Subject: Motor-driven ram for our bench stations

Hello,

We build and lease bench stations that press small parts together and test switches by force against travel. We need an electric linear actuator for them, working upright with the ram pushing upward: 2,000 a year. Leased stations get hard use. Operators drive the ram into solid parts, and that must not spoil the force reading.

The stroke is 100 mm at up to 150 mm/s. The ram pushes 240 N continuously and 300 N at peak, or carries 15 kg of tooling. It makes about ten strokes a minute over two shifts. We need the true force at the pressing face to within 5 N, and a return to the same height within 0.05 mm. If power fails, the tooling must stay where it is. On power-up the unit must know its position without a reference run.

Retracted, it may be 420 mm high. The fixed part, without loose cables, has 160 mm of width and 90 mm of depth from our mounting face. The mass limit is 4.5 kg.

It bolts to a flat steel face larger than the unit, with the ram's axis 52 mm in front of it. At the top are two M6 threads 63 mm apart and, on the same line, two 5 mm dowel holes 32 mm apart, both pairs centred on the ram. Three M6 clearance holes lie 245 mm lower, 56 mm apart, the middle one 33 mm to one side of the ram's axis. The front end must also take our size 32 mounts to ISO 15552 (30 mm bore, four M6 on a 32.5 mm square), and the ram ends in an M10 x 1.25 thread.

Our cabinets supply 200 V three-phase for 100 W servo motors, and 24 V DC. Ram and motor need IP40, and no finger may reach moving drive parts. Technicians should reach the transmission with the unit on its frame; there is 60 mm free below.

Regards,
Station engineering

The designer's answer:

**What the ram has to do**

Three cases size the drive: 240 N held, 300 N at peak, and 15 kg carried upright. The tooling weighs 147 N, so the pressing force governs. The moving parts add about 1.5 kg, an estimate. A power cut must not let 16.5 kg, or 162 N, sink. A crash is the fourth case: the ram meets a solid part at 150 mm/s, and the force sensor has to survive.

The button that presses is 20 mm across, so 300 N can act almost 10 mm off the axis. That puts up to 3,000 N mm on the rod's guides.

**Motor beside the ram**

A motor in line with the screw is the simplest drive. But from the cylinder's rear face to the pressing face I need 331 mm, and the motor with brake and encoder is 124.5 mm long. Together that is 455.5 mm before any coupling, against 420 mm allowed. So the motor stands beside the cylinder, 64.5 mm away, and a toothed belt under both joins them. The retracted height becomes 371 mm.

**Screw, lead and torque**

At 3,000 rpm a 3 mm lead gives exactly 150 mm/s. A 2 mm lead would need 4,500 rpm. For the lasting push a 10 mm lead would need 240 x 0.010 / (2π x 0.85) = 0.45 N m, well over the 0.32 N m that a 100 W motor gives continuously.

A sliding screw of this lead, at about 40% efficiency, would take some 0.29 N m for the lasting push. That is nearly the whole motor, with the losses going into heat and wear. I choose a rolled 10 x 3 mm ball screw.

The motor is now stronger than the task: 2π x 0.32 x 0.85 / 0.003 gives 570 N. The amplifier therefore caps the current at 0.43 A, which is 0.19 N m. Without losses that is 398 N at the screw; after friction, drag and the rod's weight about 300 N should be left at the button.

Under its ball track the screw measures 8.5 mm. Over 144 mm from its bearing, with the far end taken as free, it buckles at about 6,300 N. Two 708 angular contact bearings, back to back in the drive cap, take thrust both ways.

**Belt and its tension**

Both pulleys have 24 teeth of 3 mm pitch, and the belt is 9 mm wide. At 0.19 N m it pulls 0.19 / 0.01146 = 17 N, so 35 N of tension in each span keeps the slack side tight. At the motor's uncapped 0.95 N m the pull would be 83 N, more than both spans' 70 N together, and the belt could jump. The current cap prevents that in normal running. In a crash the rotor's inertia pulls on the belt too; that pull has still to be worked out, and the tension set to suit.

A shift of 0.1 mm in the belt moves the rod only 0.1 / 72 x 3 = 0.004 mm.

The motor slides in slots, 1 mm outward and 6 mm toward the cylinder. Its screws enter a steel nut plate under the deck, which an M3 screw draws outward to set the tension.

**Holding still and waking up**

A ball screw runs back under load. The 162 N makes 162 x 0.003 / 2π = 0.077 N m at the motor, and a spring-applied brake on its shaft holds 0.32 N m. It releases on the station's 24 V.

An encoder at the shaft's rear end also counts turns on a battery in the amplifier, so no reference run is needed. I build the motor round a bought frameless stator and rotor. Brake, encoder and pulley then share one shaft, and the motor's body is 42 mm square.

**Force at the button**

Motor current could indicate force, but nearly 100 N lies between the ideal 398 N and the expected 300 N, and friction shifts. That cannot give 5 N. A bought 500 N load cell sits directly under the button instead.

Its hub sinks 0.06 mm at 500 N. A set screw stands 0.09 mm below the hub, so from 750 N the screw takes the rest.

**Cylinder and rod**

The rod is a stainless tube, 15.95 mm outside and 11 mm inside, so the screw can run up into it. It slides in an 18 mm bronze bush in the front cap, and the piston carries two acetal rings. Fully out, the bush and the lower ring are 84.5 mm apart between centres. The off-centre push loads each with 3,000 / 84.5 = 36 N.

Two acetal keys in grooves of the barrel stop the rod from turning. With 0.075 mm of play on each side they allow 0.25 degrees each way, or 0.002 mm of travel.

The barrel is 172 mm long: 100 mm of stroke, 48 mm of piston, and at each end a 4 mm cap pilot, a 3 mm rubber buffer and 5 mm of overrun. I estimate that the loaded axis stops from full speed in 3.4 mm. Two magnetic switches in the barrel's slots trip 0.7 mm past each end of the stroke.

**Meeting the station's face**

The 24 mm housing plate and the bar of the mounting plate end in one plane, 52 mm from the ram's axis. Two M6 screws and two dowels hold the bar, and three M6 screws hold the housing. At 300 N the tilting moment is 300 x 52 = 15,600 N mm, only 64 N over the 245 mm between the rows.

The four screws at each end of the cylinder have M6 threads in their heads, on the 32.5 mm square. One set of holes thus holds the cap and takes the ISO mounts.

**Processes at 2,000 a year**

- **Barrel:** extruded in 6063, so slots and screw channels come with the section.
- **Caps:** die-cast in A380 with 1 degree of draft, then turned where bearings, bush and barrel fit.
- **Housing and mounting plates:** milled from 6061. They are plain blocks with accurate bores and edge holes.
- **Cover and chain bracket:** laser-cut and bent.
- **Encoder cover, lead hood and clamps:** injection-moulded, each with its draw direction settled first.
- **Rod, piston, shaft and cell mounts:** turned, with the fits that must run true cut in as few chuckings as possible.

Screw, bearings, belt, brake, load cell, energy chain, switches and connectors are bought. So is the brake's relay, which goes into the cabinet and isn't in the model.

**Cables that move and cables that don't**

Only the load cell's 7 mm cable travels. It runs in a chain that stops bending at 35 mm radius, five cable diameters. A half loop needs 110 mm and half the stroke another 50 mm; the 14 links give 238 mm. The loop turns toward the station and reaches 91 mm from the ram's axis, 39 mm past the mounting face, so that face needs a cut-out beside the unit. To avoid this, the chain must move above the motor, inside the unit's width, with its loop in front of the face: 2 x 35 + 12.5 = 82.5 mm deep, within the 90 mm. Its height there has to be worked out. Motor, brake and encoder leads stay still and are held at the motor.

**Assembly and service**

Bearings and retainer go on the screw, and the screw into the drive cap. Piston and rod follow, then barrel and front cap. Cylinder and motor are bolted to the housing plate, the belt is laid on and tightened, and the cover closes it. The load cell is locked on the rod before its bracket goes on, because the bracket would block the spanner.

For a new belt, four side screws free the cover, which drops 45 mm. The motor moves inward and the belt slips off below. The screw's pulley follows once an M3 screw in the ball screw's end is out. That screw clamps the pulley against the bearing locknut, and a flat in the bore carries the torque. A set screw in the hub would sit half inside the deck's bore, where no key reaches it.

**Check against the brief**

- **Stroke and speed:** met, 100 mm and 150 mm/s.
- **Push:** 240 N met: at 85% efficiency the capped motor gives 338 N, or 323 N after the moving parts' weight. 300 N isn't shown, since only 23 N is left for drag. The drag must be measured, and the current cap raised if it is more.
- **Payload:** 15 kg met when centred over the ram, 147 N against 240 N. Off-centre tooling is to be tested, since its moment passes through the load cell.
- **Force within 5 N, and crashes at speed:** to be tested. The stop protects the cell in compression only, not against pulling.
- **Return within 0.05 mm:** to be tested.
- **Ten strokes a minute over two shifts:** life to be tested.
- **Holding on power loss:** torque met, at about four times the need, once the relay that I pack with each unit is wired into the cabinet. The amplifier's brake output feeds its coil, and its contact lies in the brake's 24 V. So the brake is released only while the amplifier drives the motor, and it closes when the amplifier trips or the 200 V fails, even if the 24 V stays on. How far the tooling sinks before the relay has opened and the brake has closed must be worked out from their switching times, then measured. The brake acts through the belt, so a broken belt lets the load sink. The station's guard must therefore keep hands out from under the tooling too, and the ram must be run right down before the belt is taken off.
- **Position on power-up:** met while the amplifier's battery lasts.
- **Size:** height met, 371 mm. Cylinder, motor and housing meet the width and depth, at 145 mm over the screw heads and 79 mm. The chain misses the width: its fixed end bolts to the station up to 98 mm to the side of the ram's axis.
- **Mass:** about 3.9 kg estimated, within 4.5 kg; to be weighed.
- **Mounting face:** met for screws and dowels; missed for a plain face, which needs the cut-out for the chain.
- **ISO front mounts:** met, in the mounting plate's place.
- **M10 x 1.25 thread:** met on the rod, but the load cell occupies it. Tooling that needs the force reading goes on the cell's M6 thread, in the button's place.
- **Supply:** met, 200 V and 100 W, with 24 V for the brake and switches. The load cell also needs a bridge amplifier, which is not part of the unit.
- **IP40 for ram and motor:** to be tested. The belt housing is not IP40.
- **Fingers:** met for belt and pulleys once the station's face closes the housing's front. The ram itself is open, and the 20 mm left under the load cell when it is retracted can trap a finger, so the station must guard it. Does your station have a guard that covers this and the space under the tooling? Until such a guard is confirmed, both hazards stay open. The largest opening left in the housing, at the cover's rear corners, is about 7 mm.
- **Service on the frame:** met for the belt and the screw's pulley, and for the motor's pulley once the motor is lifted out; missed for the ball screw, which needs the cylinder on a bench.
- **Volume:** the processes suit 2,000 a year; not costed.

One weakness has no target. Fully out, play in bush and rings lets the button move more than 0.2 mm sideways each way. Work that needs closer alignment needs an outside guide.

The model that follows doesn't yet have the moved chain. I won't release the unit before it is in. May the ball screw itself be serviced on a bench?

design.py (build123d, millimetres) builds the pieces and their assembly, and ends with product, the parts list, where each made piece names the folder of its shop programs. Its other words: bodies: what moves as one, the first standing still; joins: how the copies of a body hold; joints: a tree, each at 0 in the pose drawn; flexible: thin and springy; couples: gears, screws, belts and cables; cables: drawn only; order: each copy with the way it comes from, and how far; show: about six seconds of the product at work; stands: false if it is held, hung or bolted down; mounted: what a wall, door or bench holds; limp: a chain's hinge; in_place: wound, tied or threaded where it sits; yearly: how many are made in a year; spec: the ratings, loads, sizes and flows of such a product; turn: leaves its place by turning; drives: what moves each axis; tools: tool points with their payload; unit: two parts of one bought reducer or screw; tolerances: datums, sizes and fits that matter, by piece. Part 1 of 4:

FILE: design.py
"""Electric rod cylinder, size 32, 100 mm stroke, with parallel servo motor, load cell and energy chain."""
import math
from functools import cache

from build123d import *


# ---- Ratings
STROKE = 100
LEAD = 3
THRUST_RATED, THRUST_PEAK = 240, 300  # the cylinder's limits: the motor could push 570 N for long and 1690 N at its peak, so the amplifier caps its torque
TOP_SPEED = 150
PAYLOAD_KG = 15

# ---- Shop sizes
TAP_DRILL = {2: 1.6, 2.5: 2.05, 3: 2.5, 4: 3.3, 6: 5}
PITCH = {2: 0.4, 2.5: 0.45, 3: 0.5, 4: 0.7, 6: 1}
CLEARANCE = {2: 2.2, 2.5: 2.9, 3: 3.4, 4: 4.5, 6: 6.6}
COUNTERBORE = {3: 6, 6: 11}
THREAD_RELIEF = (1.4, 2)  # under the diameter, and wide
FINE = 1  # pitch of the fine threads on screw, nut, rod and retainer
EDGE, LEAD_IN = 0.3, 0.5
CAST_DRAFT, MOULD_DRAFT = 1, 0.6
UP = (Align.CENTER, Align.CENTER, Align.MIN)
DOWN = (Align.CENTER, Align.CENTER, Align.MAX)

# ---- Belt drive: 3M belt, 9 wide, on two equal pulleys
BELT_PITCH, BELT_TEETH, BELT_W, BELT_BACK = 3, 67, 9, 1.2
PULLEY_TEETH, PULLEY_D, PULLEY_ROOT_D, PULLEY_GROOVE_W = 24, 22.16, 19.6, 1.9
CENTRES = (BELT_TEETH - PULLEY_TEETH) * BELT_PITCH / 2
PULLEY_L, PULLEY_HUB_D, PULLEY_SCREW_Z, PULLEY_SCREW_L = 21, 17, 17, 5
PULLEY_TEETH_Z = (2, 12)
PULLEY_SEAT_D, PULLEY_STAKE_D, PULLEY_STAKE_H = 18.4, 19.2, 0.5
PULLEY_FLANGE_D, PULLEY_FLANGE_BORE, PULLEY_FLANGE_T = 27, PULLEY_SEAT_D + 0.1, 1
SHAFT_END_Z, FLAT_DEPTH, FLAT_L = 15, 0.5, 20

# ---- Belt housing
DECK_Z = 40
PLATE_X, PLATE_Y, PLATE_T = (-99, 33), (-52, 24), 24
PLATE_CORNER_R, PLATE_CHAMFER = 5, 2.5
POCKET_X, POCKET_FRONT, POCKET_R, DECK_T = (-88, 25), -23, 9, 8
PLATE_SEAT = 5  # under the heads of the cylinder's screws
SLOT_TRAVEL = (-1, 6)  # of the motor, toward the cylinder: enough to lift the belt over a flange
PILOT_SLOT_W = 30.2
NUT_PLATE, NUT_PLATE_R, NUT_PLATE_T, NUT_PLATE_HOLE_D, NUT_PLATE_PLAY, NUT_PLATE_SINK = 41, 4.5, 6, 30, 0.3, 3.2
NUT_TONGUE, TONGUE_ROOM, TENSION_SINK = (6, 8), 15, 3.5
NUT_PLATE_Z = NUT_PLATE_SINK - DECK_T - NUT_PLATE_T
TENSION_Z = NUT_PLATE_Z + NUT_PLATE_T / 2
FRONT_HOLE_PITCH, FRONT_HOLE_Z, FRONT_HOLE_DEPTH = 56, -15.5, 12
FRONT_HOLES = [sum(PLATE_X) / 2 + k * FRONT_HOLE_PITCH for k in (-1, 0, 1)]
COVER_X = (PLATE_X[0] - 0.15, PLATE_X[1] + 0.15)  # inside its sides
COVER_T, COVER_R, COVER_GAP, COVER_SEAM, COVER_RETURN, COVER_RELIEF = 3, 4, 0.3, 0.5, 9, 1.5
COVER_SCREW_Y, COVER_SCREW_Z, COVER_SCREW_DEPTH, COVER_HOLE_D = (-37, 9), -5.5, 8, 3.8

# ---- Cylinder: both ends to ISO 15552, size 32
SQUARE, SCREW_SQUARE, BORE = 45.5, 32.5, 32
CORNERS = [(sx * SCREW_SQUARE / 2, sy * SCREW_SQUARE / 2) for sx, sy in ((1, 1), (-1, 1), (-1, -1), (1, -1))]
DRIVE_CAP_H, BARREL_L, FRONT_CAP_H = 26, 172, 24
BARREL_Z = DECK_Z + DRIVE_CAP_H
FRONT_CAP_Z = BARREL_Z + BARREL_L
FACE_Z = FRONT_CAP_Z + FRONT_CAP_H
SLOT_X, SLOT_MOUTH, SLOT_W, SLOT_DEPTH, SLOT_LIP = 6.4, 5.3, 6.4, 5.2, 1.5  # T-slots for size 8 cylinder switches
VALLEY_X, VALLEY_W, VALLEY_DEPTH = 12.7, 2.6, 3
LAND_LINE_X, LAND_LINE_DEPTH = 2, 0.2
KEYWAY_W, KEYWAY_R, KEYWAY_CORNER_R, KEY_ANGLES = 4.15, 18, 0.4, (45, 225)
BARREL_THREAD = 18
CAP_SQUARE = 46  # at the parting line
PILOT_D, PILOT_H = 31.9, 4
COLLAR_D, COLLAR_L, COLLAR_SHANK, COLLAR_SOCKET = 9.5, 19, 20, (6.1, 3.5)
COLLAR_ROOM_D, COLLAR_SEAT = 9.9, 19.5
FACE_THREAD = 16  # depth of the mounting threads under each cap's face, BG of ISO 15552
COLLAR_THREAD = FACE_THREAD - (COLLAR_SEAT - COLLAR_L)
COLLAR_DRILLED = COLLAR_THREAD + 1.5 * PITCH[6]  # for a bottoming tap
DRIVE_SPIGOT_D, DRIVE_SPIGOT_H = 32, 4
DRIVE_RECESS_D, DRIVE_RECESS_Z, DRIVE_WALL, DRIVE_POCKET = 25, 4, 1.8, (17, 4.4, 21)
THRUST = (8, 22, 7)  # two sealed 708 angular contact bearings, back to back: bore, outside, width
THRUST_Z, THRUST_SHOULDER_D = 8, 18
RETAINER_THREAD, RETAINER_BORE, RETAINER_L, RETAINER_NOSE, RETAINER_PINS = 24, 13, 8, 2.5, (2.5, 18.5, 3)
SPIGOT_D, SPIGOT_H = 30, 20.5
CAP_CORE_D, CAP_ROOM_D, CAP_ROOM_H = 38.5, 25.5, 19
CAP_PAD_Y, CAP_PAD_W, CAP_PAD_H, CAP_RIB_W, CAP_RIB_STEP = 13.2, 5, 9.5, 6.5, (21.5, 15)
BUSH_D, BUSH_L, BUSH_Z, BUSH_LIP_D = 20, 18, 21, 17
WIPER_D, WIPER_H = 26, 5
WIPER_GROOVE_D, WIPER_GROOVE_Z, WIPER_GROOVE_W = 27.5, 1, 2  # takes the wiper's retaining bead
BUFFER = (22, 31, 3)
BREATHER_Y, BREATHER_Z, BREATHER_SPOT_D, BREATHER_THREAD = 22.2, 4.8, 8, 5
MOUNT_T, MOUNT_W, MOUNT_BAR_W, MOUNT_NECK_R = 15, 46.5, 77, 3.5
MOUNT_BAR_Y = (PLATE_Y[0], -42)  # its face is in one plane with the housing's front, so both seat on a flat machine
MOUNT_HOLE_X, MOUNT_SINK_D, MOUNT_DOWEL_X, MOUNT_SEAT = 31.5, 7.8, 16, 8.8
DOWEL_D, DOWEL_L, DOWEL_IN, DOWEL_HOLE, DOWEL_SINK_D = 5, 16, 10, (4.98, 12), 6

# ---- Ball screw, piston and rod
SCREW_D, SCREW_BALL, SCREW_L, SCREW_COLLAR = 10, 2, 164, (11.5, 3)
SCREW_JOURNAL_D, SCREW_NUT_THREAD = 6, 8.5
SCREW_SEAT_L, SCREW_RELIEF_L = 12.8, 1.5  # the seat is shorter than the bearing pair, so the locknut clamps the rings before its thread ends
SCREW_THREAD_END = -SCREW_SEAT_L - SCREW_RELIEF_L
SCREW_Z = DECK_Z + THRUST_Z + 2 * THRUST[2]
SCREW_END, SCREW_END_THREAD = SHAFT_END_Z + 0.5 - SCREW_Z, 9  # the end stays back inside the pulley, so the washer clamps the pulley
SCREW_NUT_H = 6.8
SCREW_PULLEY_L, SCREW_PULLEY_ROOM = DECK_Z + THRUST_Z - SCREW_NUT_H - SHAFT_END_Z, (8.4, 20)  # its hub seats on the bearing locknut, round the end of the thread
PULLEY_WASHER = (3.4, 10, 2)
TIP_GUIDE_D, TIP_GUIDE_L, TIP_D = 10.7, 7, 6
NUT_D, NUT_L, NUT_THREAD, NUT_NOSE = 21, 20, 18, 9
OVERRUN = 5  # to the buffer at each end of the stroke; from full speed with full load the axis stops in 3.4
PISTON_Z = BARREL_Z + PILOT_H + BUFFER[2] + OVERRUN
PISTON_L = BARREL_L - STROKE - 2 * (PILOT_H + BUFFER[2] + OVERRUN)
PISTON_D, PISTON_SKIRT = 31.4, 19  # the buffer gives 2 before the nut meets the retainer
PISTON_NECK_D, PISTON_NECK_H, PISTON_FLATS, PISTON_FLATS_W = 20, 12, 27, 16
RING_D, RING_SEAT_D, RING_W, RING_GAP = 31.85, 29, 5, 1.5
RING_Z = (3, PISTON_L - 3 - RING_W)
RING_GROOVES = [(z - 0.1, z + RING_W + 0.1) for z in RING_Z]
KEY_W, KEY_L, KEY_H, KEY_SEAT_R, KEY_Z = 4, 20, 5, 12.8, 20
KEY_SEAT = (KEY_L + 0.2, KEY_W)  # the key is tight in it; its play in the barrel lets the rod twist under 0.3 degrees each way
MAGNET_BORE, MAGNET_D, MAGNET_H, MAGNET_Z = 25, 31, 5, 35
MAGNET_SEAT_D, MAGNET_GROOVE = MAGNET_BORE - 0.1, (MAGNET_Z - MAGNET_H / 2, MAGNET_Z + MAGNET_H / 2 + 0.2)
ROD_D, ROD_PLAY, ROD_BORE, ROD_L = 16, 0.05, 11, 170
ROD_THREAD, ROD_NOSE, ROD_THREAD_Z, ROD_END_THREAD, ROD_END_STUB = 15, 3, 13, 12, 14
ROD_PILOT_D, ROD_PILOT_Z, ROD_SEAT_Z = 15.5, 14, 35
ROD_STUB = PISTON_L + PISTON_NECK_H - ROD_SEAT_Z + 0.5
ROD_Z = PISTON_Z + ROD_SEAT_Z
ROD_END_Z = ROD_Z + ROD_L
ROD_END_H, ROD_FLATS, ROD_FLATS_H, ROD_GROOVE_D, ROD_GROOVE = 9, 13, 5.5, 15.4, (6.2, 6.7)
NOSE_THREAD, NOSE_PITCH, NOSE_L = 10, 1.25, 22  # M10 x 1.25 rod thread to ISO 15552

# ---- Load cell stack
CELL_D, ADAPTER_Z, ADAPTER_H, CELL_BASE_H, CELL_H = 65, 304, 11, 14.5, 22
CELL_BASE_Z = ADAPTER_Z + ADAPTER_H
CELL_Z = CELL_BASE_Z + CELL_BASE_H
LOCKNUT_D, LOCKNUT_H, LOCKNUT_FLATS = 25, 7, 22
REGISTER_D, REGISTER_H = 20, 2
STOP_THREAD, STOP_L, STOP_GAP = 12, 12, 0.09  # the hub sinks 0.06 at 500 N and lands at 750 N
CELL_BOLT_R, CELL_BOLT_ROOM, CELL_BOLT_SINK = 27, 7.5, 4.5
SOCKET_ANGLE, SOCKET_Z, SOCKET_FACE_R, SOCKET_THREAD, SOCKET_SPOT_D = 20, 11.5, 31.3, 12, 16
CELL_BOLT_ANGLES = [30 + 60 * k for k in range(6)]  # from the socket
BRACKET_BOLT_ANGLES = [3, 63, 183, 303]  # the two at the root of the arm, behind its apron
CELL_ROOM_D, CELL_HUB_D, CELL_HUB_TOP_D, WEB_ROOT_R = 38, 16, 12, 0.5
WEB_W, WEB_T, WEB_Z, WEB_R, WEB_ANGLES = 5, 1.4, 10, 2.5, (45, 135, 225, 315)  # 2 mV/V at 500 N
DIAPHRAGM_D, DIAPHRAGM_T, DIAPHRAGM_SINK = 44, 0.1, (2, 0.5)
CELL_LEDGE_D, CELL_LEDGE_Z = 40, 18
CELL_BOARD, CELL_PAD_R, CELL_PAD_PITCH = (20, 39.8, 1), 15, 3.6
GAUGE, GAUGE_R = (4, 3, 0.2), (10.6, 16.4)
BUTTON_D, BUTTON_H, BUTTON_STEM, BUTTON_GAP = 20, 10.5, 18, 2.5
NECK_D, NECK_H, NECK_SCREW_ANGLE = 14, 6.5, -78
PLUG_D, PLUG_THREAD, PLUG_BACK_Z, PLUG_SADDLE_Z, PLUG_L, PLUG_SCREW_PITCH = 19.5, 12, 24, 42, 50.5, 12
SOCKET_D, SOCKET_BORE, SOCKET_L, SOCKET_FLOOR, PIN_CIRCLE_R = 15, 12.2, 12, 4, 3.3  # shell size 10 of MIL-DTL-26482
BAYONET_ANGLES, BAYONET_Z, BAYONET_TURN = (60, 180, 300), 8.5, 40
BUSHING_D, BUSHING_Z = 8.4, 28

# ---- Chain bracket and energy chain
BRACKET_T, BRACKET_R, BRACKET_DISC_D, BRACKET_HOLE_D, BRACKET_MOUTH = 2, 2, 63, 27, (215, 305)
BRACKET_ARM_X, BRACKET_HALF_W = (26, 45.5), 23
BRACKET_END_X, BRACKET_DROP, BRACKET_TOE, BRACKET_HEEL_X = 97.5, 29.5, (20.5, -7.5), 41
BRACKET_TAB_X, BRACKET_TAB_Y, BRACKET_TAB_DROP = -38, (-3, 7), 8
CHAIN_X, CHAIN_TOP_Z, CHAIN_SCREW_Z = 86, 271, (283, 297)
LINK_PITCH, LINK_W, LINK_DEPTH, LINK_INSIDE, LINK_PLATE, LINK_GAP = 17, 23, 12.5, 15.6, 1.65, 0.3
LINK_PIN_D, LINK_EYE_D, LINK_BAR = 3, 3.5, (6.6, 1.25)
CHAIN_R = 35  # its tightest bend, which the cell's cable bears at every stroke
LINK_SWING = round(2 * math.degrees(math.asin(LINK_PITCH / 2 / CHAIN_R)), 1)
LINK_BACK_SWING = round(math.degrees(math.atan(2 * LINK_GAP / LINK_DEPTH)), 1)  # past straight, until the heels meet
CHAIN_HEAD_L, CHAIN_TAIL_L, CHAIN_FLOOR_T = 30, 42.2, 3
CHAIN_BENDS = [0] * 10 + [3, 10, 11, 7, 8]
CHAIN_LEANS = [0] * 5 + [1, 1, 1, 1, 0, 1, 0, 0, 1, 0]

# ---- Servo motor: 40 mm flange, 30 mm pilot, two holes on a 46 mm circle, 8 x 25 shaft
FLANGE_SQUARE, FLANGE_CORNER_R, FLANGE_T, FLANGE_PILOT, FLANGE_CIRCLE = 40, 2, 4.5, (30, 2.5), 46
FLANGE_HOLE = FLANGE_CIRCLE / 2 * math.cos(math.radians(45))
FLANGE_HOLES = [(FLANGE_HOLE, -FLANGE_HOLE), (-FLANGE_HOLE, FLANGE_HOLE)]
MOTOR_SQUARE, MOTOR_CORNER_R, FLUTE_START, FLUTE_APEX, FLUTE_R, FLUTE_EDGE_R = 42, 3.5, 11.5, 14.3, 4, 2.6
HEAD_ROOM_D, HEAD_ROOM_H, SCREW_TILT = 8, 9, 6  # leaning by this angle, a flange screw goes in and out past the flute
FRAME_L, BRAKE_HOUSING_L, ENCODER_COVER_H = 45.5, 34, 40.5
BRAKE_HOUSING_Z = FLANGE_T + FRAME_L
ENCODER_Z = BRAKE_HOUSING_Z + BRAKE_HOUSING_L
TIE_HOLES, TIE_SINK = [(16.5, 16.5), (-16.5, -16.5)], 23.7
FRONT_BEARING, FRONT_BEARING_Z = (8, 19, 6), -0.5  # 698
REAR_BEARING, REAR_BEARING_Z = (6, 15, 5), 80.4  # 696
WAVE_RING, WAVE_T, WAVE_FREE, WAVE_ROOM, WAVES, WAVE_TURNS = (12, 14.8), 0.25, 5.2, 2.6, 3, 3  # preloads the motor's bearings with 25 N, at 10 N a mm
FRAME_STEP_D, FRAME_SPIGOT_H = 34, 2
STATOR_D, STATOR_BORE, STATOR_Z, STATOR_L, STATOR_SLOTS, WINDING = 35, 18, 12, 30, 9, (20.5, 30.6, 3.5)
POTTING = (18.4, 32.4, 4.5)  # bore, outside and overhang, as for the winding
ROTOR_D, ROTOR_BORE, ROTOR_POLES = 17.4, 9, 6
SHAFT_D, SHAFT_COLLAR_D, SHAFT_TIP_D, SHAFT_TOP_Z = 8, 11, 4, 95
SEAT_OVERSIZE = 0.004  # the middle of k5: both inner rings are pressed on
FRONT_SEAT_D, REAR_SEAT_D = FRONT_BEARING[0] + SEAT_OVERSIZE, REAR_BEARING[0] + SEAT_OVERSIZE
BRAKE_D, BRAKE_H, BRAKE_ROOM_D, BRAKE_WALL, BRAKE_SCREW_R, BRAKE_SCREW_ANGLES = 32, 22, 32.6, 6, 13.6, (0, 120, 240)
BRAKE_Z = ENCODER_Z - BRAKE_WALL - BRAKE_H
BRAKE_MAGNET_H, BRAKE_DISC_D, BRAKE_DISC_Z, BRAKE_DISC_T, BRAKE_SINK = 14, 20, 17.1, 2.4, 2.5
BOSS_D, BOSS_H = 20, 3.5
ENCODER_D, ENCODER_H, ENCODER_SCREW_R, ENCODER_RIM = 35, 18, 13, (33, 1.2)
ENCODER_ROOM_D, ENCODER_HOLE_D, ENCODER_FLOOR_T = 21, 12, 2
ENCODER_FLOOR_Z = REAR_BEARING_Z + REAR_BEARING[2] + WAVE_ROOM - ENCODER_Z
HUB_D, HUB_Z, HUB_H, HUB_SCREW_Z = 11, 89, 10.5, 3
HUB_MAGNET, HUB_POCKET_D = (8, 2.5), 8.1  # 1.4 under the sensor, which reads across 0.5 to 3
ENCODER_BOARD_D, ENCODER_BOARD_T, BOARD_HOLE_D, TURN_SENSOR_R = ENCODER_RIM[0] - 0.2, 1.6, 2.9, 7.4
SHELL, CROWN_HALF_W, CROWN_STEP, ROOF_FALL = 1.8, 13.2, 0.6, 2.4
COVER_SCREWS, NOTCH_W, NOTCH_Z = [(11, 16.8), (-11, -16.8)], 7.6, 36
RIB, RIB_OFFSET, RIB_Y = (1.5, 3.6), 2.7, 18
NOSE_X, NOSE_Z, NOSE_SLOPE = -28.8, 25.5, 10
LID_X, LID_HALF_W, LID_T, LID_PLAY = (-27.3, -15.5), 12, 1.8, 0.2
LID_SCREWS, LID_BOSS_H, LID_SINK, LID_RING = [(-22.6, 7.5), (-22.6, -7.5)], 4, 2.2, (8, 0.2)
CABLE_D, CABLE_Z, TONGUE_W = 7, 33.3, 9
HOOD_W, HOOD_Z, HOOD_DEPTH, HOOD_WALL = 24, (47.5, 60.5), 6.5, 1.5
SNOUT_W, SNOUT_Z, SNOUT_DEPTH, SNOUT_HOLE_D, SNOUT_TIE_Z = 20, (38.5, 48.5), 14.5, 5, 11.5
HOOD_SCREW_Y, HOOD_SCREW_Z, HOOD_CLAMP_W, HOOD_CLAMP_T, HOOD_CLAMP_SCREW_Y = 8, 52.6, 20, 2, 7.4
HOOD_BOSS = (6.2, 9.5)  # the screw bosses run into the side walls
LEAD_D, POWER_LEAD_Z = 1.5, 43.5
LEAD_HOLE_D, PHASE_HOLE, BRAKE_LEAD_Z, LEAD_GROOVE_R = 6, (1, 44), 59.5, 16
GROMMET_BORE, GROMMET_L, CABLE_SQUEEZE = 4.4, 3.3, 0.9
EARTH_Y, EARTH_SPOT = -5.5, (6.5, 0.3)
LOCK_WASHER_T, LUG_T, SPRING_WASHER_T = 0.4, 0.8, 1

# ---- Switches and loose ends
SWITCH_W, SWITCH_L, SWITCH_CAM_Z = 5, 25, 21
SWITCH_OUT = 5.5  # beyond the magnet at each end of the stroke. A sensor is on within 4.8 of the magnet: from 0.7 past the end until the buffer is flat
SWITCH_Z = PISTON_Z + MAGNET_Z - SWITCH_L / 2
SWITCH_LEAD_D = 3


def polar(radius, angle):
    return radius * math.cos(math.radians(angle)), radius * math.sin(math.radians(angle))


def half_section(*corners):
    """The sketch to revolve about Z. Corners are (diameter, z), or (diameter, z, chamfer)."""
    spots = [Vector(c[0] / 2, c[1]) for c in corners]
    points = []
    for k, corner in enumerate(corners):
        if len(corner) == 2:
            points.append(spots[k])
        else:
            points += [spots[k] + (spots[n % len(spots)] - spots[k]).normalized() * corner[2] for n in (k - 1, k + 1)]
    with BuildSketch(Plane.XZ) as section:
        with BuildLine():
            Polyline(*points, close=True)
        make_face()
    return section.sketch


def ring_section(bore, outside, z0, z1, edge=0):
    edges = (edge,) if edge else ()
    return half_section(*[(d, z, *edges) for d, z in ((bore, z0), (outside, z0), (outside, z1), (bore, z1))])


def drilled_depth(size, depth):
    """How deep the tap drill goes for a blind thread of that depth."""
    return depth + 3 * PITCH[size]


def tapped_hole(size, depth, drilled=None):
    """A blind tapped hole that enters at the origin and runs along -Z."""
    core, floor = TAP_DRILL[size], -(drilled or drilled_depth(size, depth))
    with BuildPart() as hole:
        revolve(half_section((0, 0), (size, 0), (size, -depth), (core, -depth), (core, floor), (0, floor - 0.3 * core)), Axis.Z)
    return hole.part


def facing(at, way):
    """A place whose Z points that way."""
    return Location(Plane(origin=at, z_dir=way))


def radial(radius, angle, z):
    """A place whose Z points away from the axis and whose Y points up."""
    return Location(Plane(origin=(*polar(radius, angle), z), x_dir=(*polar(1, angle + 90), 0), z_dir=(*polar(1, angle), 0)))


# ======== Belt housing


def slot_sketch(points, width):
    """The motor's tensioning slots, round these points of its flange."""
    with BuildSketch() as slots:
        with Locations(*[(x - CENTRES + sum(SLOT_TRAVEL) / 2, y) for x, y in points]):
            SlotCenterToCenter(SLOT_TRAVEL[1] - SLOT_TRAVEL[0], width)
    return slots.sketch


MOTOR_SLOTS = [(sx * FLANGE_HOLE, sy * FLANGE_HOLE) for sx in (-1, 1) for sy in (-1, 1)]
COVER_HOLES = [((x, y, COVER_SCREW_Z), (way, 0, 0)) for x, way in zip(PLATE_X, (-1, 1)) for y in COVER_SCREW_Y]
TENSION_HOLE = facing((PLATE_X[0], 0, TENSION_Z), (-1, 0, 0))
TONGUE_X = -NUT_PLATE / 2 - NUT_TONGUE[0]


def nut_plate_room():
    """The recess under the deck in which the nut plate slides"""
    with BuildSketch() as room:
        with Locations((sum(SLOT_TRAVEL) / 2 - CENTRES, 0)):
            RectangleRounded(NUT_PLATE + 2 * NUT_PLATE_PLAY + SLOT_TRAVEL[1] - SLOT_TRAVEL[0], NUT_PLATE + 2 * NUT_PLATE_PLAY, NUT_PLATE_R)
    return room.sketch


def tongue_room():
    """The notch in the pocket's end wall for the nut plate's tongue"""
    with BuildSketch() as room:
        with Locations((TONGUE_X - CENTRES + SLOT_TRAVEL[0] - NUT_PLATE_PLAY, 0)):
            RectangleRounded(TONGUE_ROOM, TONGUE_ROOM, 3.2, align=(Align.MIN, Align.CENTER))
    return room.sketch


def plate_outline():
    with BuildSketch() as outline:
        with Locations((PLATE_X[0], PLATE_Y[0])):
            Rectangle(PLATE_X[1] - PLATE_X[0], PLATE_Y[1] - PLATE_Y[0], align=Align.MIN)
        fillet(outline.vertices().group_by(Axis.Y)[-1], PLATE_CORNER_R)
    return outline.sketch


def make_housing_plate():
    with BuildPart() as plate:
        extrude(plate_outline(), -PLATE_T)
        with BuildSketch(Plane.XZ):
            with Locations(*[(x, -PLATE_T) for x in PLATE_X]):
                RegularPolygon(PLATE_CHAMFER, 4)
        extrude(amount=-PLATE_Y[0], both=True, mode=Mode.SUBTRACT)
        with BuildSketch(Plane.XY.offset(-DECK_T)):  # belt pocket, open to the rear
            with Locations((POCKET_X[0], POCKET_FRONT)):
                RectangleRounded(POCKET_X[1] - POCKET_X[0], 80, POCKET_R, align=Align.MIN)
        extrude(amount=-PLATE_T, mode=Mode.SUBTRACT)
        Hole(DRIVE_SPIGOT_D / 2)
        revolve(half_section((0, 0), (DRIVE_SPIGOT_D + 2 * LEAD_IN, 0), (DRIVE_SPIGOT_D, -LEAD_IN), (0, -LEAD_IN)), Axis.Z, mode=Mode.SUBTRACT)
        with Locations(*[facing((x, y, -DECK_T), (0, 0, -1)) for x, y in CORNERS]):
            CounterBoreHole(CLEARANCE[6] / 2, COUNTERBORE[6] / 2, DECK_T - PLATE_SEAT, DECK_T)
        extrude(slot_sketch([(0, 0)], PILOT_SLOT_W), -DECK_T, mode=Mode.SUBTRACT)
        extrude(slot_sketch(MOTOR_SLOTS, CLEARANCE[4]), -DECK_T, mode=Mode.SUBTRACT)
        with BuildSketch(Plane.XY.offset(NUT_PLATE_SINK - DECK_T)):
            add([nut_plate_room(), tongue_room()])
        extrude(amount=-PLATE_T, mode=Mode.SUBTRACT)
        with Locations(TENSION_HOLE):  # behind the cover
            CounterBoreHole(CLEARANCE[3] / 2, COUNTERBORE[3] / 2, TENSION_SINK, POCKET_X[0] - PLATE_X[0])
        with Locations(*[facing((x, PLATE_Y[0], FRONT_HOLE_Z), (0, -1, 0)) for x in FRONT_HOLES]):
            add(tapped_hole(6, FRONT_HOLE_DEPTH), mode=Mode.SUBTRACT)
        with Locations(*[facing(at, way) for at, way in COVER_HOLES]):
            add(tapped_hole(3, COVER_SCREW_DEPTH), mode=Mode.SUBTRACT)
    return plate.part


def nut_plate_outline():
    with BuildSketch() as outline:
        RectangleRounded(NUT_PLATE, NUT_PLATE, NUT_PLATE_R)
        with Locations((TONGUE_X, 0)):
            Rectangle(NUT_TONGUE[0] + 1, NUT_TONGUE[1], align=(Align.MIN, Align.CENTER))
        fillet([v for v in outline.vertices() if abs(v.Y) < NUT_TONGUE[1]], 1)
        Circle(NUT_PLATE_HOLE_D / 2, mode=Mode.SUBTRACT)
    return outline.sketch


def make_nut_plate():
    """Takes the motor's screws under the deck, either side up. The tension screw draws it by its tongue"""
    with BuildPart() as plate:
        extrude(nut_plate_outline(), NUT_PLATE_T)
        with Locations(*MOTOR_SLOTS):
            Hole(2)
        with Locations(facing((TONGUE_X, 0, NUT_PLATE_T / 2), (-1, 0, 0))):
            Hole(1.5, -TONGUE_X)
    return plate.part


def bent_strip(plane, corner, ways, legs, thickness, radius):
    """Section of sheet round one square bend: its inside corner, the way of each leg, and each leg's length from that corner."""
    (u, v), (su, sv) = corner, ways
    with BuildSketch(plane) as strip:
        with BuildLine():
            FilletPolyline((u + su * legs[0], v), (u, v), (u, v + sv * legs[1]), radius=radius)
            FilletPolyline((u + su * legs[0], v - sv * thickness), (u - su * thickness, v - sv * thickness), (u - su * thickness, v + sv * legs[1]), radius=radius + thickness)
            Line((u + su * legs[0], v), (u + su * legs[0], v - sv * thickness))
            Line((u, v + sv * legs[1]), (u - su * thickness, v + sv * legs[1]))
        make_face()
    return strip.sketch


COVER_BACK = PLATE_Y[1] + COVER_GAP
COVER_BACK_X = (COVER_X[0] + COVER_R + COVER_RETURN + COVER_SEAM, COVER_X[1] - COVER_R - COVER_RETURN - COVER_SEAM)


def make_belt_cover():
    """A tray with an open front. Its sides wrap round the rear corners and butt against the rear wall."""
    wall, half = DECK_Z - COVER_T, (COVER_X[1] - COVER_X[0]) / 2
    corner_z = COVER_T + COVER_R + COVER_RELIEF
    with BuildPart() as cover:
        for x, way in zip(COVER_X, (1, -1)):
            side = bent_strip(Plane.XZ.offset(-PLATE_Y[0]), (x, COVER_T), (way, 1), (half, wall), COVER_T, COVER_R)
            extrude(side, COVER_BACK - COVER_R - PLATE_Y[0], dir=(0, 1, 0))
            corner = bent_strip(Plane.XY.offset(corner_z), (x, COVER_BACK), (way, -1), (COVER_R + COVER_RETURN, 2 * COVER_R), COVER_T, COVER_R)
            extrude(corner, DECK_Z - corner_z, dir=(0, 0, 1))
        back = bent_strip(Plane.YZ.offset(COVER_BACK_X[0]), (COVER_BACK, COVER_T), (-1, 1), (2 * COVER_R, wall), COVER_T, COVER_R)
        extrude(back, COVER_BACK_X[1] - COVER_BACK_X[0], dir=(1, 0, 0))
        with Locations(*[facing((x, y, DECK_Z + z), way) for (x, y, z), way in COVER_HOLES]):
            Cylinder(COVER_HOLE_D / 2, 3 * COVER_T, mode=Mode.SUBTRACT)
    return cover.part


def pulley_section():
    """Extruded 3M pulley stock."""
    with BuildSketch() as section:
        Circle(PULLEY_D / 2)
        with PolarLocations(PULLEY_ROOT_D / 2, PULLEY_TEETH):
            SlotOverall(2 * PULLEY_GROOVE_W, PULLEY_GROOVE_W, align=(Align.MIN, Align.CENTER), mode=Mode.SUBTRACT)
        fillet([v for v in section.vertices() if math.hypot(v.X, v.Y) > PULLEY_D / 2 - 0.01], 0.25)
    return section.sketch


def pulley(bore, staked=True):
    """A 3M pulley. The ends of its flange seats are staked over the flanges."""
    on_screw = bore == SCREW_JOURNAL_D
    length = SCREW_PULLEY_L if on_screw else PULLEY_L
    z0, z1 = PULLEY_TEETH_Z
    low, high = z0 - PULLEY_FLANGE_T, z1 + PULLEY_FLANGE_T
    head = PULLEY_STAKE_D if staked else PULLEY_SEAT_D
    lip = PULLEY_STAKE_H * (PULLEY_STAKE_D**2 - PULLEY_HUB_D**2) / (head**2 - PULLEY_HUB_D**2)
    with BuildPart() as wheel:
        revolve(half_section((bore, 0, EDGE), (PULLEY_HUB_D, 0), (PULLEY_HUB_D, low - lip), (PULLEY_SEAT_D, low - lip),
                             (PULLEY_SEAT_D, high + lip), (PULLEY_HUB_D, high + lip), (PULLEY_HUB_D, length, LEAD_IN), (bore, length, LEAD_IN)), Axis.Z)
        if staked:
            for z in (low - lip, high):
                revolve(ring_section(PULLEY_HUB_D, head, z, z + lip), Axis.Z)
        with BuildSketch(Plane.XY.offset(z0)):
            add(pulley_section())
            Circle(PULLEY_HUB_D / 2, mode=Mode.SUBTRACT)
        extrude(amount=z1 - z0)
        if on_screw:  # a flat in the bore turns it, and a screw clamps it from below
            room_d, floor = SCREW_PULLEY_ROOM
            with Locations((bore / 2 - FLAT_DEPTH + 0.02, 0, EDGE)):
                Box(1.5, 4, floor, align=(Align.MIN, Align.CENTER, Align.MIN))
            with Locations((0, 0, floor)):
                Cylinder(room_d / 2, length, align=UP, mode=Mode.SUBTRACT)
        else:
            with Locations(radial(0, 0, PULLEY_SCREW_Z)):
                Cylinder(2, PULLEY_HUB_D, align=UP, mode=Mode.SUBTRACT)
    return wheel.part


def make_motor_pulley():
    return pulley(SHAFT_D)


def make_screw_pulley():
    return pulley(SCREW_JOURNAL_D)


def make_pulley_washer():
    """Thick enough to bridge the pulley's bore under the screw's head"""
    return washer(*PULLEY_WASHER)


def make_pulley_flange():
    with BuildPart() as flange:
        revolve(ring_section(PULLEY_FLANGE_BORE, PULLEY_FLANGE_D, 0, PULLEY_FLANGE_T), Axis.Z)
    return flange.part


def make_belt():
    """The teeth that lie in the pulleys' grooves are left out"""
    with BuildPart() as belt:
        with BuildSketch():
            SlotCenterToCenter(CENTRES, PULLEY_D + 2 * BELT_BACK)
            SlotCenterToCenter(CENTRES, PULLEY_D, mode=Mode.SUBTRACT)
            with GridLocations(BELT_PITCH, PULLEY_D - 0.4, 17, 2):
                Circle(0.85)
        extrude(amount=BELT_W)
    return belt.part


# ======== Cylinder


def barrel_section(stock=0):
    """The extrusion, with that stock in the bore and the keyways."""
    face = SQUARE / 2
    with BuildSketch() as grooves:
        with Locations(*[(s * SLOT_X, face) for s in (-1, 1)]):
            Rectangle(SLOT_MOUTH, 2 * SLOT_LIP + 1)
        with Locations(*[(s * SLOT_X, face - (SLOT_LIP + SLOT_DEPTH) / 2) for s in (-1, 1)]):
            RectangleRounded(SLOT_W, SLOT_DEPTH - SLOT_LIP, 0.5)
        with Locations(*[(s * VALLEY_X, face) for s in (-1, 1)]):
            SlotOverall(2 * VALLEY_DEPTH, VALLEY_W, rotation=90)
    with BuildSketch() as section:
        RectangleRounded(SQUARE, SQUARE, (SQUARE - SCREW_SQUARE) / 2)
        for angle in range(0, 360, 90):
            add(grooves.sketch, rotation=angle, mode=Mode.SUBTRACT)
        on_faces = [v for v in section.vertices() if abs(max(abs(v.X), abs(v.Y)) - face) < 1e-6 and min(abs(v.X), abs(v.Y)) < SCREW_SQUARE / 2 - 1]
        fillet([v for v in on_faces if min(abs(v.X), abs(v.Y)) > SLOT_X + SLOT_W / 2], 0.9)
        fillet([v for v in section.vertices() if abs(max(abs(v.X), abs(v.Y)) - face) < 1e-6 and min(abs(v.X), abs(v.Y)) < SLOT_X + SLOT_W / 2], 0.4)
        with PolarLocations(face, 4):
            with GridLocations(1, 2 * LAND_LINE_X, 1, 2):
                RegularPolygon(LAND_LINE_DEPTH, 4, mode=Mode.SUBTRACT)
        Circle(BORE / 2 - stock, mode=Mode.SUBTRACT)
        RectangleRounded(2 * (KEYWAY_R - 2 * stock), KEYWAY_W - 4 * stock, KEYWAY_CORNER_R, rotation=KEY_ANGLES[0], mode=Mode.SUBTRACT)
        with Locations(*CORNERS):
            Circle(TAP_DRILL[6] / 2, mode=Mode.SUBTRACT)
    return section.sketch


def make_barrel():
    with BuildPart() as barrel:
        extrude(barrel_section(), BARREL_L)
        revolve(half_section((0, 0), (BORE + 2 * LEAD_IN, 0), (BORE, LEAD_IN), (BORE, BARREL_L - LEAD_IN), (BORE + 2 * LEAD_IN, BARREL_L), (0, BARREL_L)), Axis.Z, mode=Mode.SUBTRACT)
        with Locations(*[facing((x, y, z), (0, 0, way)) for x, y in CORNERS for z, way in ((0, -1), (BARREL_L, 1))]):
            Cylinder(3, BARREL_THREAD, align=DOWN, mode=Mode.SUBTRACT)
    return barrel.part


def collar_screw_room(length, stock):
    """The cored hole for a collar screw, from the cap's outer face along -Z."""
    mouth = COLLAR_ROOM_D + 2 * (COLLAR_SEAT + stock) * math.tan(math.radians(CAST_DRAFT))
    with BuildPart() as room:
        revolve(half_section((0, stock), (mouth, stock), (COLLAR_ROOM_D, -COLLAR_SEAT), (CLEARANCE[6] + 0.2, -COLLAR_SEAT), (CLEARANCE[6], -length - stock), (0, -length - stock)), Axis.Z)
    return room.part


def drive_cap_body(stock=0):
    """The square part of the drive cap, cored from below, with stock on both faces."""
    with BuildPart() as body:
        with BuildSketch(Plane.XY.offset(-stock)):
            RectangleRounded(CAP_SQUARE, CAP_SQUARE, (CAP_SQUARE - SCREW_SQUARE) / 2)
        extrude(amount=DRIVE_CAP_H + 2 * stock, taper=CAST_DRAFT)
        with Locations(*[facing((x, y, 0), (0, 0, -1)) for x, y in CORNERS]):
            add(collar_screw_room(DRIVE_CAP_H, stock), mode=Mode.SUBTRACT)
        with BuildSketch(Plane.XY.offset(-stock)):  # core pockets
            with PolarLocations(CAP_SQUARE / 2 - DRIVE_WALL - DRIVE_POCKET[1] / 2, 4):
                SlotOverall(*DRIVE_POCKET[:2], rotation=90)
        extrude(amount=DRIVE_POCKET[2] + stock, taper=CAST_DRAFT, mode=Mode.SUBTRACT)
    return body.part


def make_drive_cap():
    top, bearings = DRIVE_CAP_H + PILOT_H, THRUST_Z + 2 * THRUST[2]
    spigot, core = DRIVE_SPIGOT_D - 0.04, RETAINER_THREAD - FINE
    with BuildPart() as cap:
        add(drive_cap_body())
        revolve(half_section((0, -DRIVE_SPIGOT_H), (spigot, -DRIVE_SPIGOT_H, LEAD_IN), (spigot, 0), (PILOT_D, DRIVE_CAP_H), (PILOT_D, top, LEAD_IN), (0, top)), Axis.Z)
        revolve(half_section((0, -DRIVE_SPIGOT_H), (DRIVE_RECESS_D, -DRIVE_SPIGOT_H), (DRIVE_RECESS_D, DRIVE_RECESS_Z), (THRUST_SHOULDER_D, DRIVE_RECESS_Z), (THRUST_SHOULDER_D, THRUST_Z),
                             (THRUST[1], THRUST_Z), (THRUST[1], bearings - 1), (core, bearings - 0.5), (core, bearings + 2), (RETAINER_THREAD, bearings + 2), (RETAINER_THREAD, top), (0, top)), Axis.Z, mode=Mode.SUBTRACT)
    return cap.part


def front_cap_body(stock=0):
    """A round core with four screw lobes, and pads and a stepped rib on each side."""
    lobe = (CAP_SQUARE - SCREW_SQUARE) / 2
    with BuildPart() as body:
        with BuildSketch(Plane.XY.offset(-stock)) as core:
            Circle(CAP_CORE_D / 2)
            with Locations(*CORNERS):
                Circle(lobe)
            fillet([v for v in core.vertices() if min(abs(v.X), abs(v.Y)) > 1 and abs(math.hypot(v.X, v.Y) - CAP_CORE_D / 2) < 1e-4], 1)
        extrude(amount=FRONT_CAP_H + 2 * stock, taper=CAST_DRAFT)
        with BuildSketch(Plane.XY.offset(-stock)):
            for angle in (0, 90):
                RectangleRounded(CAP_SQUARE - 0.3, CAP_RIB_W, 0.8, rotation=angle)
        extrude(amount=CAP_PAD_H + stock, taper=CAST_DRAFT)
        for angle in (0, 90):
            with BuildSketch(Plane.XY.offset(-stock).rotated((0, 0, angle))):
                with GridLocations(1, 2 * CAP_PAD_Y, 1, 2):
                    RectangleRounded(CAP_SQUARE - 0.3, CAP_PAD_W, 0.8)
            extrude(amount=CAP_PAD_H + stock, taper=CAST_DRAFT)
        with BuildSketch(Plane.XY.offset(-stock)):
            for angle in (0, 90):
                RectangleRounded(2 * CAP_RIB_STEP[0], CAP_RIB_W - 0.6, 0.8, rotation=angle)
        extrude(amount=CAP_RIB_STEP[1] + stock, taper=CAST_DRAFT)
        with Locations(*[(x, y, FRONT_CAP_H) for x, y in CORNERS]):
            add(collar_screw_room(FRONT_CAP_H, stock), mode=Mode.SUBTRACT)
    return body.part


CAP_ROOM_TOP_D = CAP_ROOM_D - 1
WIPER_GROOVE = [BUSH_Z + BUSH_L + WIPER_GROOVE_Z + z for z in (0, WIPER_GROOVE_W)]
BREATHER = radial(BREATHER_Y, 90, BREATHER_Z)


def make_front_cap():
    top, seat, spigot = FRONT_CAP_H + SPIGOT_H, BUSH_Z + BUSH_L, SPIGOT_D - 0.1
    with BuildPart() as cap:
        add(front_cap_body())
        revolve(half_section((0, -PILOT_H), (PILOT_D, -PILOT_H, LEAD_IN), (PILOT_D, 0), (spigot, FRONT_CAP_H), (spigot, top, LEAD_IN), (0, top)), Axis.Z)
        revolve(half_section((0, -PILOT_H), (CAP_ROOM_D, -PILOT_H), (CAP_ROOM_TOP_D, CAP_ROOM_H), (BUSH_LIP_D, CAP_ROOM_H), (BUSH_LIP_D, BUSH_Z), (BUSH_D, BUSH_Z), (BUSH_D, seat, LEAD_IN),
                             (WIPER_D, seat), (WIPER_D, top - LEAD_IN), (WIPER_D + 2 * LEAD_IN, top), (0, top)), Axis.Z, mode=Mode.SUBTRACT)
        revolve(ring_section(BUSH_D, WIPER_GROOVE_D, *WIPER_GROOVE), Axis.Z, mode=Mode.SUBTRACT)
        with Locations(BREATHER):  # in the rear rib
            Cylinder(BREATHER_SPOT_D / 2, 2, align=UP, mode=Mode.SUBTRACT)
            CounterBoreHole(TAP_DRILL[3] / 2, 1.5, BREATHER_THREAD, BREATHER_Y)
    return cap.part


def make_breather():
    """The air that the rod draws in and drives out passes this filter, not the bearings"""
    with BuildPart() as breather:
        with BuildSketch():
            RegularPolygon(2.75, 6, major_radius=False)
        extrude(amount=2.5)
        revolve(half_section((1.5, -3.5), (3, -3.5, EDGE), (3, 2.5), (5, 2.5), (5, 4.5, 1), (0, 4.5), (0, 3), (1.5, 3)), Axis.Z)
        Cylinder(0.75, 3, align=UP, mode=Mode.SUBTRACT)
    return breather.part


def make_collar_screw():
    """Holds a cap to the barrel, and carries the cylinder's M6 mounting thread in its head."""
    with BuildPart() as screw:
        revolve(half_section((0, -COLLAR_SHANK), (6, -COLLAR_SHANK, 0.6), (6, 0), (COLLAR_D, 0, EDGE), (COLLAR_D, COLLAR_L, EDGE), (0, COLLAR_L)), Axis.Z)
        with BuildSketch(Plane.XY.offset(COLLAR_L)):
            RegularPolygon(COLLAR_SOCKET[0] / 2, 6, major_radius=False)
        extrude(amount=-COLLAR_SOCKET[1], mode=Mode.SUBTRACT)
        with Locations((0, 0, COLLAR_L)):
            add(tapped_hole(6, COLLAR_THREAD, COLLAR_DRILLED), mode=Mode.SUBTRACT)
    return screw.part


def make_bearing_retainer():
    """Screws into the drive cap and presses on the upper thrust bearing's outer ring."""
    nose, (pin_d, pin_circle, pin_depth) = THRUST[1] - 0.4, RETAINER_PINS
    with BuildPart() as retainer:
        revolve(half_section((THRUST_SHOULDER_D, 0), (nose, 0, EDGE), (nose, RETAINER_NOSE), (RETAINER_THREAD, RETAINER_NOSE, 0.7), (RETAINER_THREAD, RETAINER_L, 0.7),
                             (RETAINER_BORE, RETAINER_L, EDGE), (RETAINER_BORE, 1.5), (THRUST_SHOULDER_D, 1.5)), Axis.Z)
        with Locations((0, 0, RETAINER_L)):
            with PolarLocations(pin_circle / 2, 2):
                Hole(pin_d / 2, pin_depth)
    return retainer.part


def ball_track():
    """One turn of the screw's right-hand groove."""
    radius = SCREW_D / 2 + 0.25
    with BuildPart() as track:
        with BuildLine() as turn:
            Helix(LEAD, LEAD, radius)
        with BuildSketch(Plane.XZ):
            with Locations((radius, 0)):
                Circle(SCREW_BALL / 2)
        sweep(path=turn.line, is_frenet=True)
    return track.part


def make_ball_screw():
    """Rolled 10 x 3 screw, bought with its ends machined. z = 0 is its bearing shoulder."""
    end, journal = SCREW_END, -2 * THRUST[2] - SCREW_NUT_THREAD
    groove, relief = SCREW_L + TIP_GUIDE_L + 0.1, THRUST[0] - THREAD_RELIEF[0]
    with BuildPart() as screw:
        revolve(half_section((0, end), (SCREW_JOURNAL_D - 0.02, end, LEAD_IN), (SCREW_JOURNAL_D - 0.02, journal), (THRUST[0], journal, LEAD_IN), (THRUST[0], SCREW_THREAD_END),
                             (relief, SCREW_THREAD_END, EDGE), (relief, -SCREW_SEAT_L, EDGE), (THRUST[0], -SCREW_SEAT_L, EDGE), (THRUST[0], 0), (SCREW_COLLAR[0], 0), SCREW_COLLAR,
                             (SCREW_D, SCREW_COLLAR[1]), (SCREW_D, SCREW_L), (TIP_D, SCREW_L), (TIP_D, groove), (4, groove), (4, groove + 0.75), (TIP_D, groove + 0.75), (TIP_D, groove + 2.5, EDGE), (0, groove + 2.5)), Axis.Z)
        with Locations((SCREW_JOURNAL_D / 2 - FLAT_DEPTH, 0, end)):
            Box(2, SCREW_JOURNAL_D, FLAT_L, align=(Align.MIN, Align.CENTER, Align.MIN), mode=Mode.SUBTRACT)
        with Locations(facing((0, 0, end), (0, 0, -1))):  # for the pulley's screw
            add(tapped_hole(3, SCREW_END_THREAD), mode=Mode.SUBTRACT)
        with Locations(*[(0, 0, z) for z in range(2 * LEAD, SCREW_L, LEAD)]):
            add(ball_track(), mode=Mode.SUBTRACT)
    return screw.part


def make_ball_nut():
    """Cylindrical nut with a threaded nose and internal ball returns. Its balls and track are left out"""
    with BuildPart() as nut:
        revolve(half_section((SCREW_D + 0.1, 0), (NUT_D, 0, LEAD_IN), (NUT_D, NUT_L), (NUT_THREAD, NUT_L), (NUT_THREAD, NUT_L + NUT_NOSE, 0.7), (SCREW_D + 0.1, NUT_L + NUT_NOSE)), Axis.Z)
        with PolarLocations(NUT_D / 2 - 2.5, 2):
            Hole(1.25, 3)
        for k in range(3):
            with BuildSketch(Plane(radial(NUT_D / 2 - 0.8, 120 * k, 6 + 4 * k))):
                SlotOverall(7.5, 4, rotation=40)
            extrude(amount=2, mode=Mode.SUBTRACT)
    return nut.part


PISTON_NUT_THREAD = PISTON_SKIRT + NUT_NOSE + 1.5
PISTON_FLOOR = PISTON_NUT_THREAD + 2
PISTON_TOP = PISTON_L + PISTON_NECK_H
PISTON_ROD_THREAD = (ROD_SEAT_Z + 1.5 * FINE, ROD_SEAT_Z + ROD_PILOT_Z)


def make_piston():
    """The rod is centred in the neck and seats on the web. Two flats hold the piston while nut and rod are tightened."""
    nut_core, rod_core, (low, high) = NUT_THREAD - FINE, ROD_THREAD - FINE, PISTON_ROD_THREAD
    with BuildPart() as piston:
        revolve(half_section((NUT_D + 0.4, 0, LEAD_IN), (PISTON_D, 0, LEAD_IN), (PISTON_D, PISTON_L, LEAD_IN), (PISTON_NECK_D, PISTON_L), (PISTON_NECK_D, PISTON_TOP, LEAD_IN),
                             (ROD_PILOT_D, PISTON_TOP, LEAD_IN), (ROD_PILOT_D, high), (ROD_THREAD, high), (ROD_THREAD, low), (rod_core, low), (rod_core, ROD_SEAT_Z), (ROD_BORE, ROD_SEAT_Z),
                             (ROD_BORE, PISTON_FLOOR), (nut_core, PISTON_FLOOR), (nut_core, PISTON_NUT_THREAD), (NUT_THREAD, PISTON_NUT_THREAD), (NUT_THREAD, PISTON_SKIRT), (NUT_D + 0.4, PISTON_SKIRT)), Axis.Z)
        for groove in RING_GROOVES:
            revolve(ring_section(RING_SEAT_D, BORE, *groove), Axis.Z, mode=Mode.SUBTRACT)
        revolve(ring_section(MAGNET_SEAT_D, BORE, *MAGNET_GROOVE), Axis.Z, mode=Mode.SUBTRACT)
        for angle in KEY_ANGLES:
            with BuildSketch(Plane(radial(KEY_SEAT_R, angle, KEY_Z))):
                SlotOverall(*KEY_SEAT, rotation=90)
            extrude(amount=KEY_H, mode=Mode.SUBTRACT)
            with Locations(radial(PISTON_FLATS / 2, angle + 90, KEY_Z)):
                Box(PISTON_D, PISTON_FLATS_W, KEY_H, align=UP, mode=Mode.SUBTRACT)
    return piston.part


def make_piston_magnet():
    """A slit rubber ring, poled along the stroke: 9 mT along the barrel at a sensor beside it, and side lobes of 1.2 mT."""
    with BuildPart() as ring:
        revolve(ring_section(MAGNET_BORE, MAGNET_D, 0, MAGNET_H), Axis.Z)
        Box(MAGNET_D, 0.5, MAGNET_H, align=(Align.MAX, Align.CENTER, Align.MIN), mode=Mode.SUBTRACT)
    return ring.part


def make_guide_ring():
    """A slit wear ring that is spread into its groove in the piston."""
    with BuildPart() as ring:
        revolve(ring_section(RING_SEAT_D, RING_D, 0, RING_W), Axis.Z)
        Box(RING_D, RING_GAP, RING_W, align=(Align.MIN, Align.CENTER, Align.MIN), mode=Mode.SUBTRACT)
    return ring.part


def make_sliding_key():
    """Runs in a groove of the barrel, and keeps piston and rod from turning."""
    with BuildPart() as key:
        with BuildSketch():
            SlotOverall(KEY_L, KEY_W, rotation=90)
        extrude(amount=KEY_H)
        chamfer(key.edges().group_by(Axis.Z)[-1], EDGE)
        with BuildSketch():
            SlotOverall(KEY_L - 2.6, KEY_W - 2.6, rotation=90)
        extrude(amount=KEY_H - 2, taper=2, mode=Mode.SUBTRACT)
    return key.part

def make_tip_guide():
    """Steadies the screw's free end in the rod's bore."""
    with BuildPart() as guide:
        revolve(half_section((TIP_D + 0.05, 0, EDGE), (TIP_GUIDE_D, 0, LEAD_IN), (TIP_GUIDE_D, TIP_GUIDE_L, LEAD_IN), (TIP_D + 0.05, TIP_GUIDE_L)), Axis.Z)
    return guide.part


def make_rod():
    """A ground tube. z = 0 is the end face that seats in the piston; thread and pilot follow it."""
    outside, nose, pilot = ROD_D - ROD_PLAY, ROD_THREAD - FINE - 0.1, ROD_PILOT_D - 0.02
    relief, run_out = ROD_THREAD - THREAD_RELIEF[0], ROD_THREAD_Z + THREAD_RELIEF[1]
    with BuildPart() as rod:
        revolve(half_section((ROD_BORE, 0, EDGE), (nose, 0), (nose, ROD_NOSE - 0.5), (ROD_THREAD, ROD_NOSE), (ROD_THREAD, ROD_THREAD_Z), (relief, ROD_THREAD_Z), (relief, run_out), (pilot, run_out, LEAD_IN),
                             (pilot, ROD_STUB), (outside, ROD_STUB), (outside, ROD_L, LEAD_IN), (ROD_END_THREAD, ROD_L), (ROD_END_THREAD, ROD_L - ROD_END_STUB - 1), (ROD_BORE, ROD_L - ROD_END_STUB - 1)), Axis.Z)
    return rod.part


def make_rod_end():
    outside, relief, run_out, top = ROD_D - ROD_PLAY, ROD_END_THREAD - THREAD_RELIEF[0], -THREAD_RELIEF[1], ROD_END_H + NOSE_L
    with BuildPart() as end:
        revolve(half_section((0, -ROD_END_STUB), (ROD_END_THREAD, -ROD_END_STUB, 0.7), (ROD_END_THREAD, run_out), (relief, run_out), (relief, 0), (outside, 0), (outside, ROD_END_H, LEAD_IN),
                             (NOSE_THREAD, ROD_END_H), (NOSE_THREAD, top, 0.9), (0, top)), Axis.Z)
        revolve(ring_section(ROD_GROOVE_D, ROD_D, *ROD_GROOVE), Axis.Z, mode=Mode.SUBTRACT)
        with GridLocations(1, ROD_FLATS + 4, 1, 2):
            Box(ROD_D, 4, ROD_FLATS_H, align=UP, mode=Mode.SUBTRACT)
    return end.part


def make_rod_bush():
    """Pressed into the front cap, where its bore closes to the rod's nominal size."""
    outside, bore = BUSH_D + 0.05, ROD_D + 0.03
    with BuildPart() as bush:
        revolve(half_section((bore, 0, LEAD_IN), (outside, 0, LEAD_IN), (outside, BUSH_L, EDGE), (bore, BUSH_L, EDGE)), Axis.Z)
    return bush.part


def make_wiper():
    """Drawn free: oversize in its seat, its lip tight on the rod. Its bead snaps into the cap's groove and holds it against the rod's drag."""
    outside, lip = WIPER_D + 0.3, ROD_D - 0.5
    bead, shoulder = WIPER_GROOVE_D - 0.1, WIPER_GROOVE_Z + WIPER_GROOVE_W - 0.2
    with BuildPart() as wiper:
        revolve(half_section((ROD_D + 2, 0), (outside, 0, EDGE), (outside, WIPER_GROOVE_Z), (bead, shoulder - 0.6), (bead, shoulder), (outside, shoulder), (outside, WIPER_H - 0.5),
                             (ROD_D + 5, WIPER_H - 0.5), (ROD_D + 4, WIPER_H - 1.5), (ROD_D + 1, WIPER_H), (lip, WIPER_H), (lip, WIPER_H - 1), (ROD_D + 2, WIPER_H - 3)), Axis.Z)
    return wiper.part


def make_buffer():
    with BuildPart() as buffer:
        revolve(ring_section(BUFFER[0], BUFFER[1], 0, BUFFER[2]), Axis.Z)
    return buffer.part


def mount_outline():
    front, neck = MOUNT_BAR_Y
    with BuildSketch() as outline:
        with Locations((0, front)):
            Rectangle(MOUNT_W, MOUNT_W / 2 - front, align=(Align.CENTER, Align.MIN))
            Rectangle(MOUNT_BAR_W, neck - front, align=(Align.CENTER, Align.MIN))
        fillet([v for v in outline.vertices() if abs(v.Y - neck) < 1e-6 and abs(v.X) < MOUNT_W / 2 + 1], MOUNT_NECK_R)
        chamfer([v for v in outline.vertices() if abs(v.X) > MOUNT_BAR_W / 2 - 1 or v.Y > 0], LEAD_IN)
    return outline.sketch


def make_mounting_plate():
    """Hangs the cylinder on its machine by two screws and two dowels in the front bar."""
    front = MOUNT_BAR_Y[0]
    with BuildPart() as plate:
        extrude(mount_outline(), MOUNT_T)
        chamfer(plate.edges().filter_by(Plane.XY), EDGE)
        revolve(half_section((0, 0), (SPIGOT_D + 2 * LEAD_IN, 0), (SPIGOT_D, LEAD_IN), (SPIGOT_D, MOUNT_T), (0, MOUNT_T)), Axis.Z, mode=Mode.SUBTRACT)
        with Locations(*[(x, y, MOUNT_T) for x, y in CORNERS]):
            CounterBoreHole(CLEARANCE[6] / 2, COUNTERBORE[6] / 2, MOUNT_T - MOUNT_SEAT)
        with Locations(*[facing((s * MOUNT_HOLE_X, front, MOUNT_T / 2), (0, -1, 0)) for s in (-1, 1)]):
            CounterSinkHole(CLEARANCE[6] / 2, MOUNT_SINK_D / 2, MOUNT_BAR_Y[1] - front, 90)
        with Locations(*[facing((s * MOUNT_DOWEL_X, front, MOUNT_T / 2), (0, -1, 0)) for s in (-1, 1)]):
            CounterSinkHole(DOWEL_HOLE[0] / 2, DOWEL_SINK_D / 2, DOWEL_HOLE[1], 90)
    return plate.part


def make_switch():
    """Drops into a T-slot from outside, its Y along the barrel. The quarter-turn cam that grips under the lips is drawn as its socket only"""
    with BuildPart() as switch:
        with BuildSketch(Plane.XZ):
            RectangleRounded(SWITCH_W, SLOT_DEPTH, 0.5, align=(Align.CENTER, Align.MIN))
        extrude(amount=-SWITCH_L)
        with BuildSketch(Plane.XY.offset(SLOT_DEPTH)):
            with Locations((0, SWITCH_CAM_Z)):
                RegularPolygon(0.75, 6, major_radius=False)
        extrude(amount=-2, mode=Mode.SUBTRACT)
    return switch.part


# ======== Load cell


def make_rod_locknut():
    with BuildPart() as nut:
        revolve(half_section((NOSE_THREAD, 0), (LOCKNUT_D, 0, LEAD_IN), (LOCKNUT_D, LOCKNUT_H, LEAD_IN), (NOSE_THREAD, LOCKNUT_H)), Axis.Z)
        with GridLocations(1, LOCKNUT_FLATS + 4, 1, 2):
            Box(LOCKNUT_D, 4, LOCKNUT_H, align=UP, mode=Mode.SUBTRACT)
    return nut.part


def make_cell_adapter():
    """Screws onto the rod. It takes the cell's six screws from above and the bracket's four from below."""
    top, register = ADAPTER_H + REGISTER_H, REGISTER_D - 0.05
    with BuildPart() as adapter:
        revolve(half_section((NOSE_THREAD, 0), (CELL_D, 0, LEAD_IN), (CELL_D, ADAPTER_H, EDGE), (register, ADAPTER_H), (register, top, LEAD_IN), (NOSE_THREAD, top)), Axis.Z)
        with Locations(*[polar(CELL_BOLT_R, angle) for angle in CELL_BOLT_ANGLES + BRACKET_BOLT_ANGLES]):
            Hole(2)
    return adapter.part


CELL_BASE_TOP, CELL_BASE_RECESS = CELL_BASE_H + DIAPHRAGM_SINK[0] - 0.8, REGISTER_H + 0.5
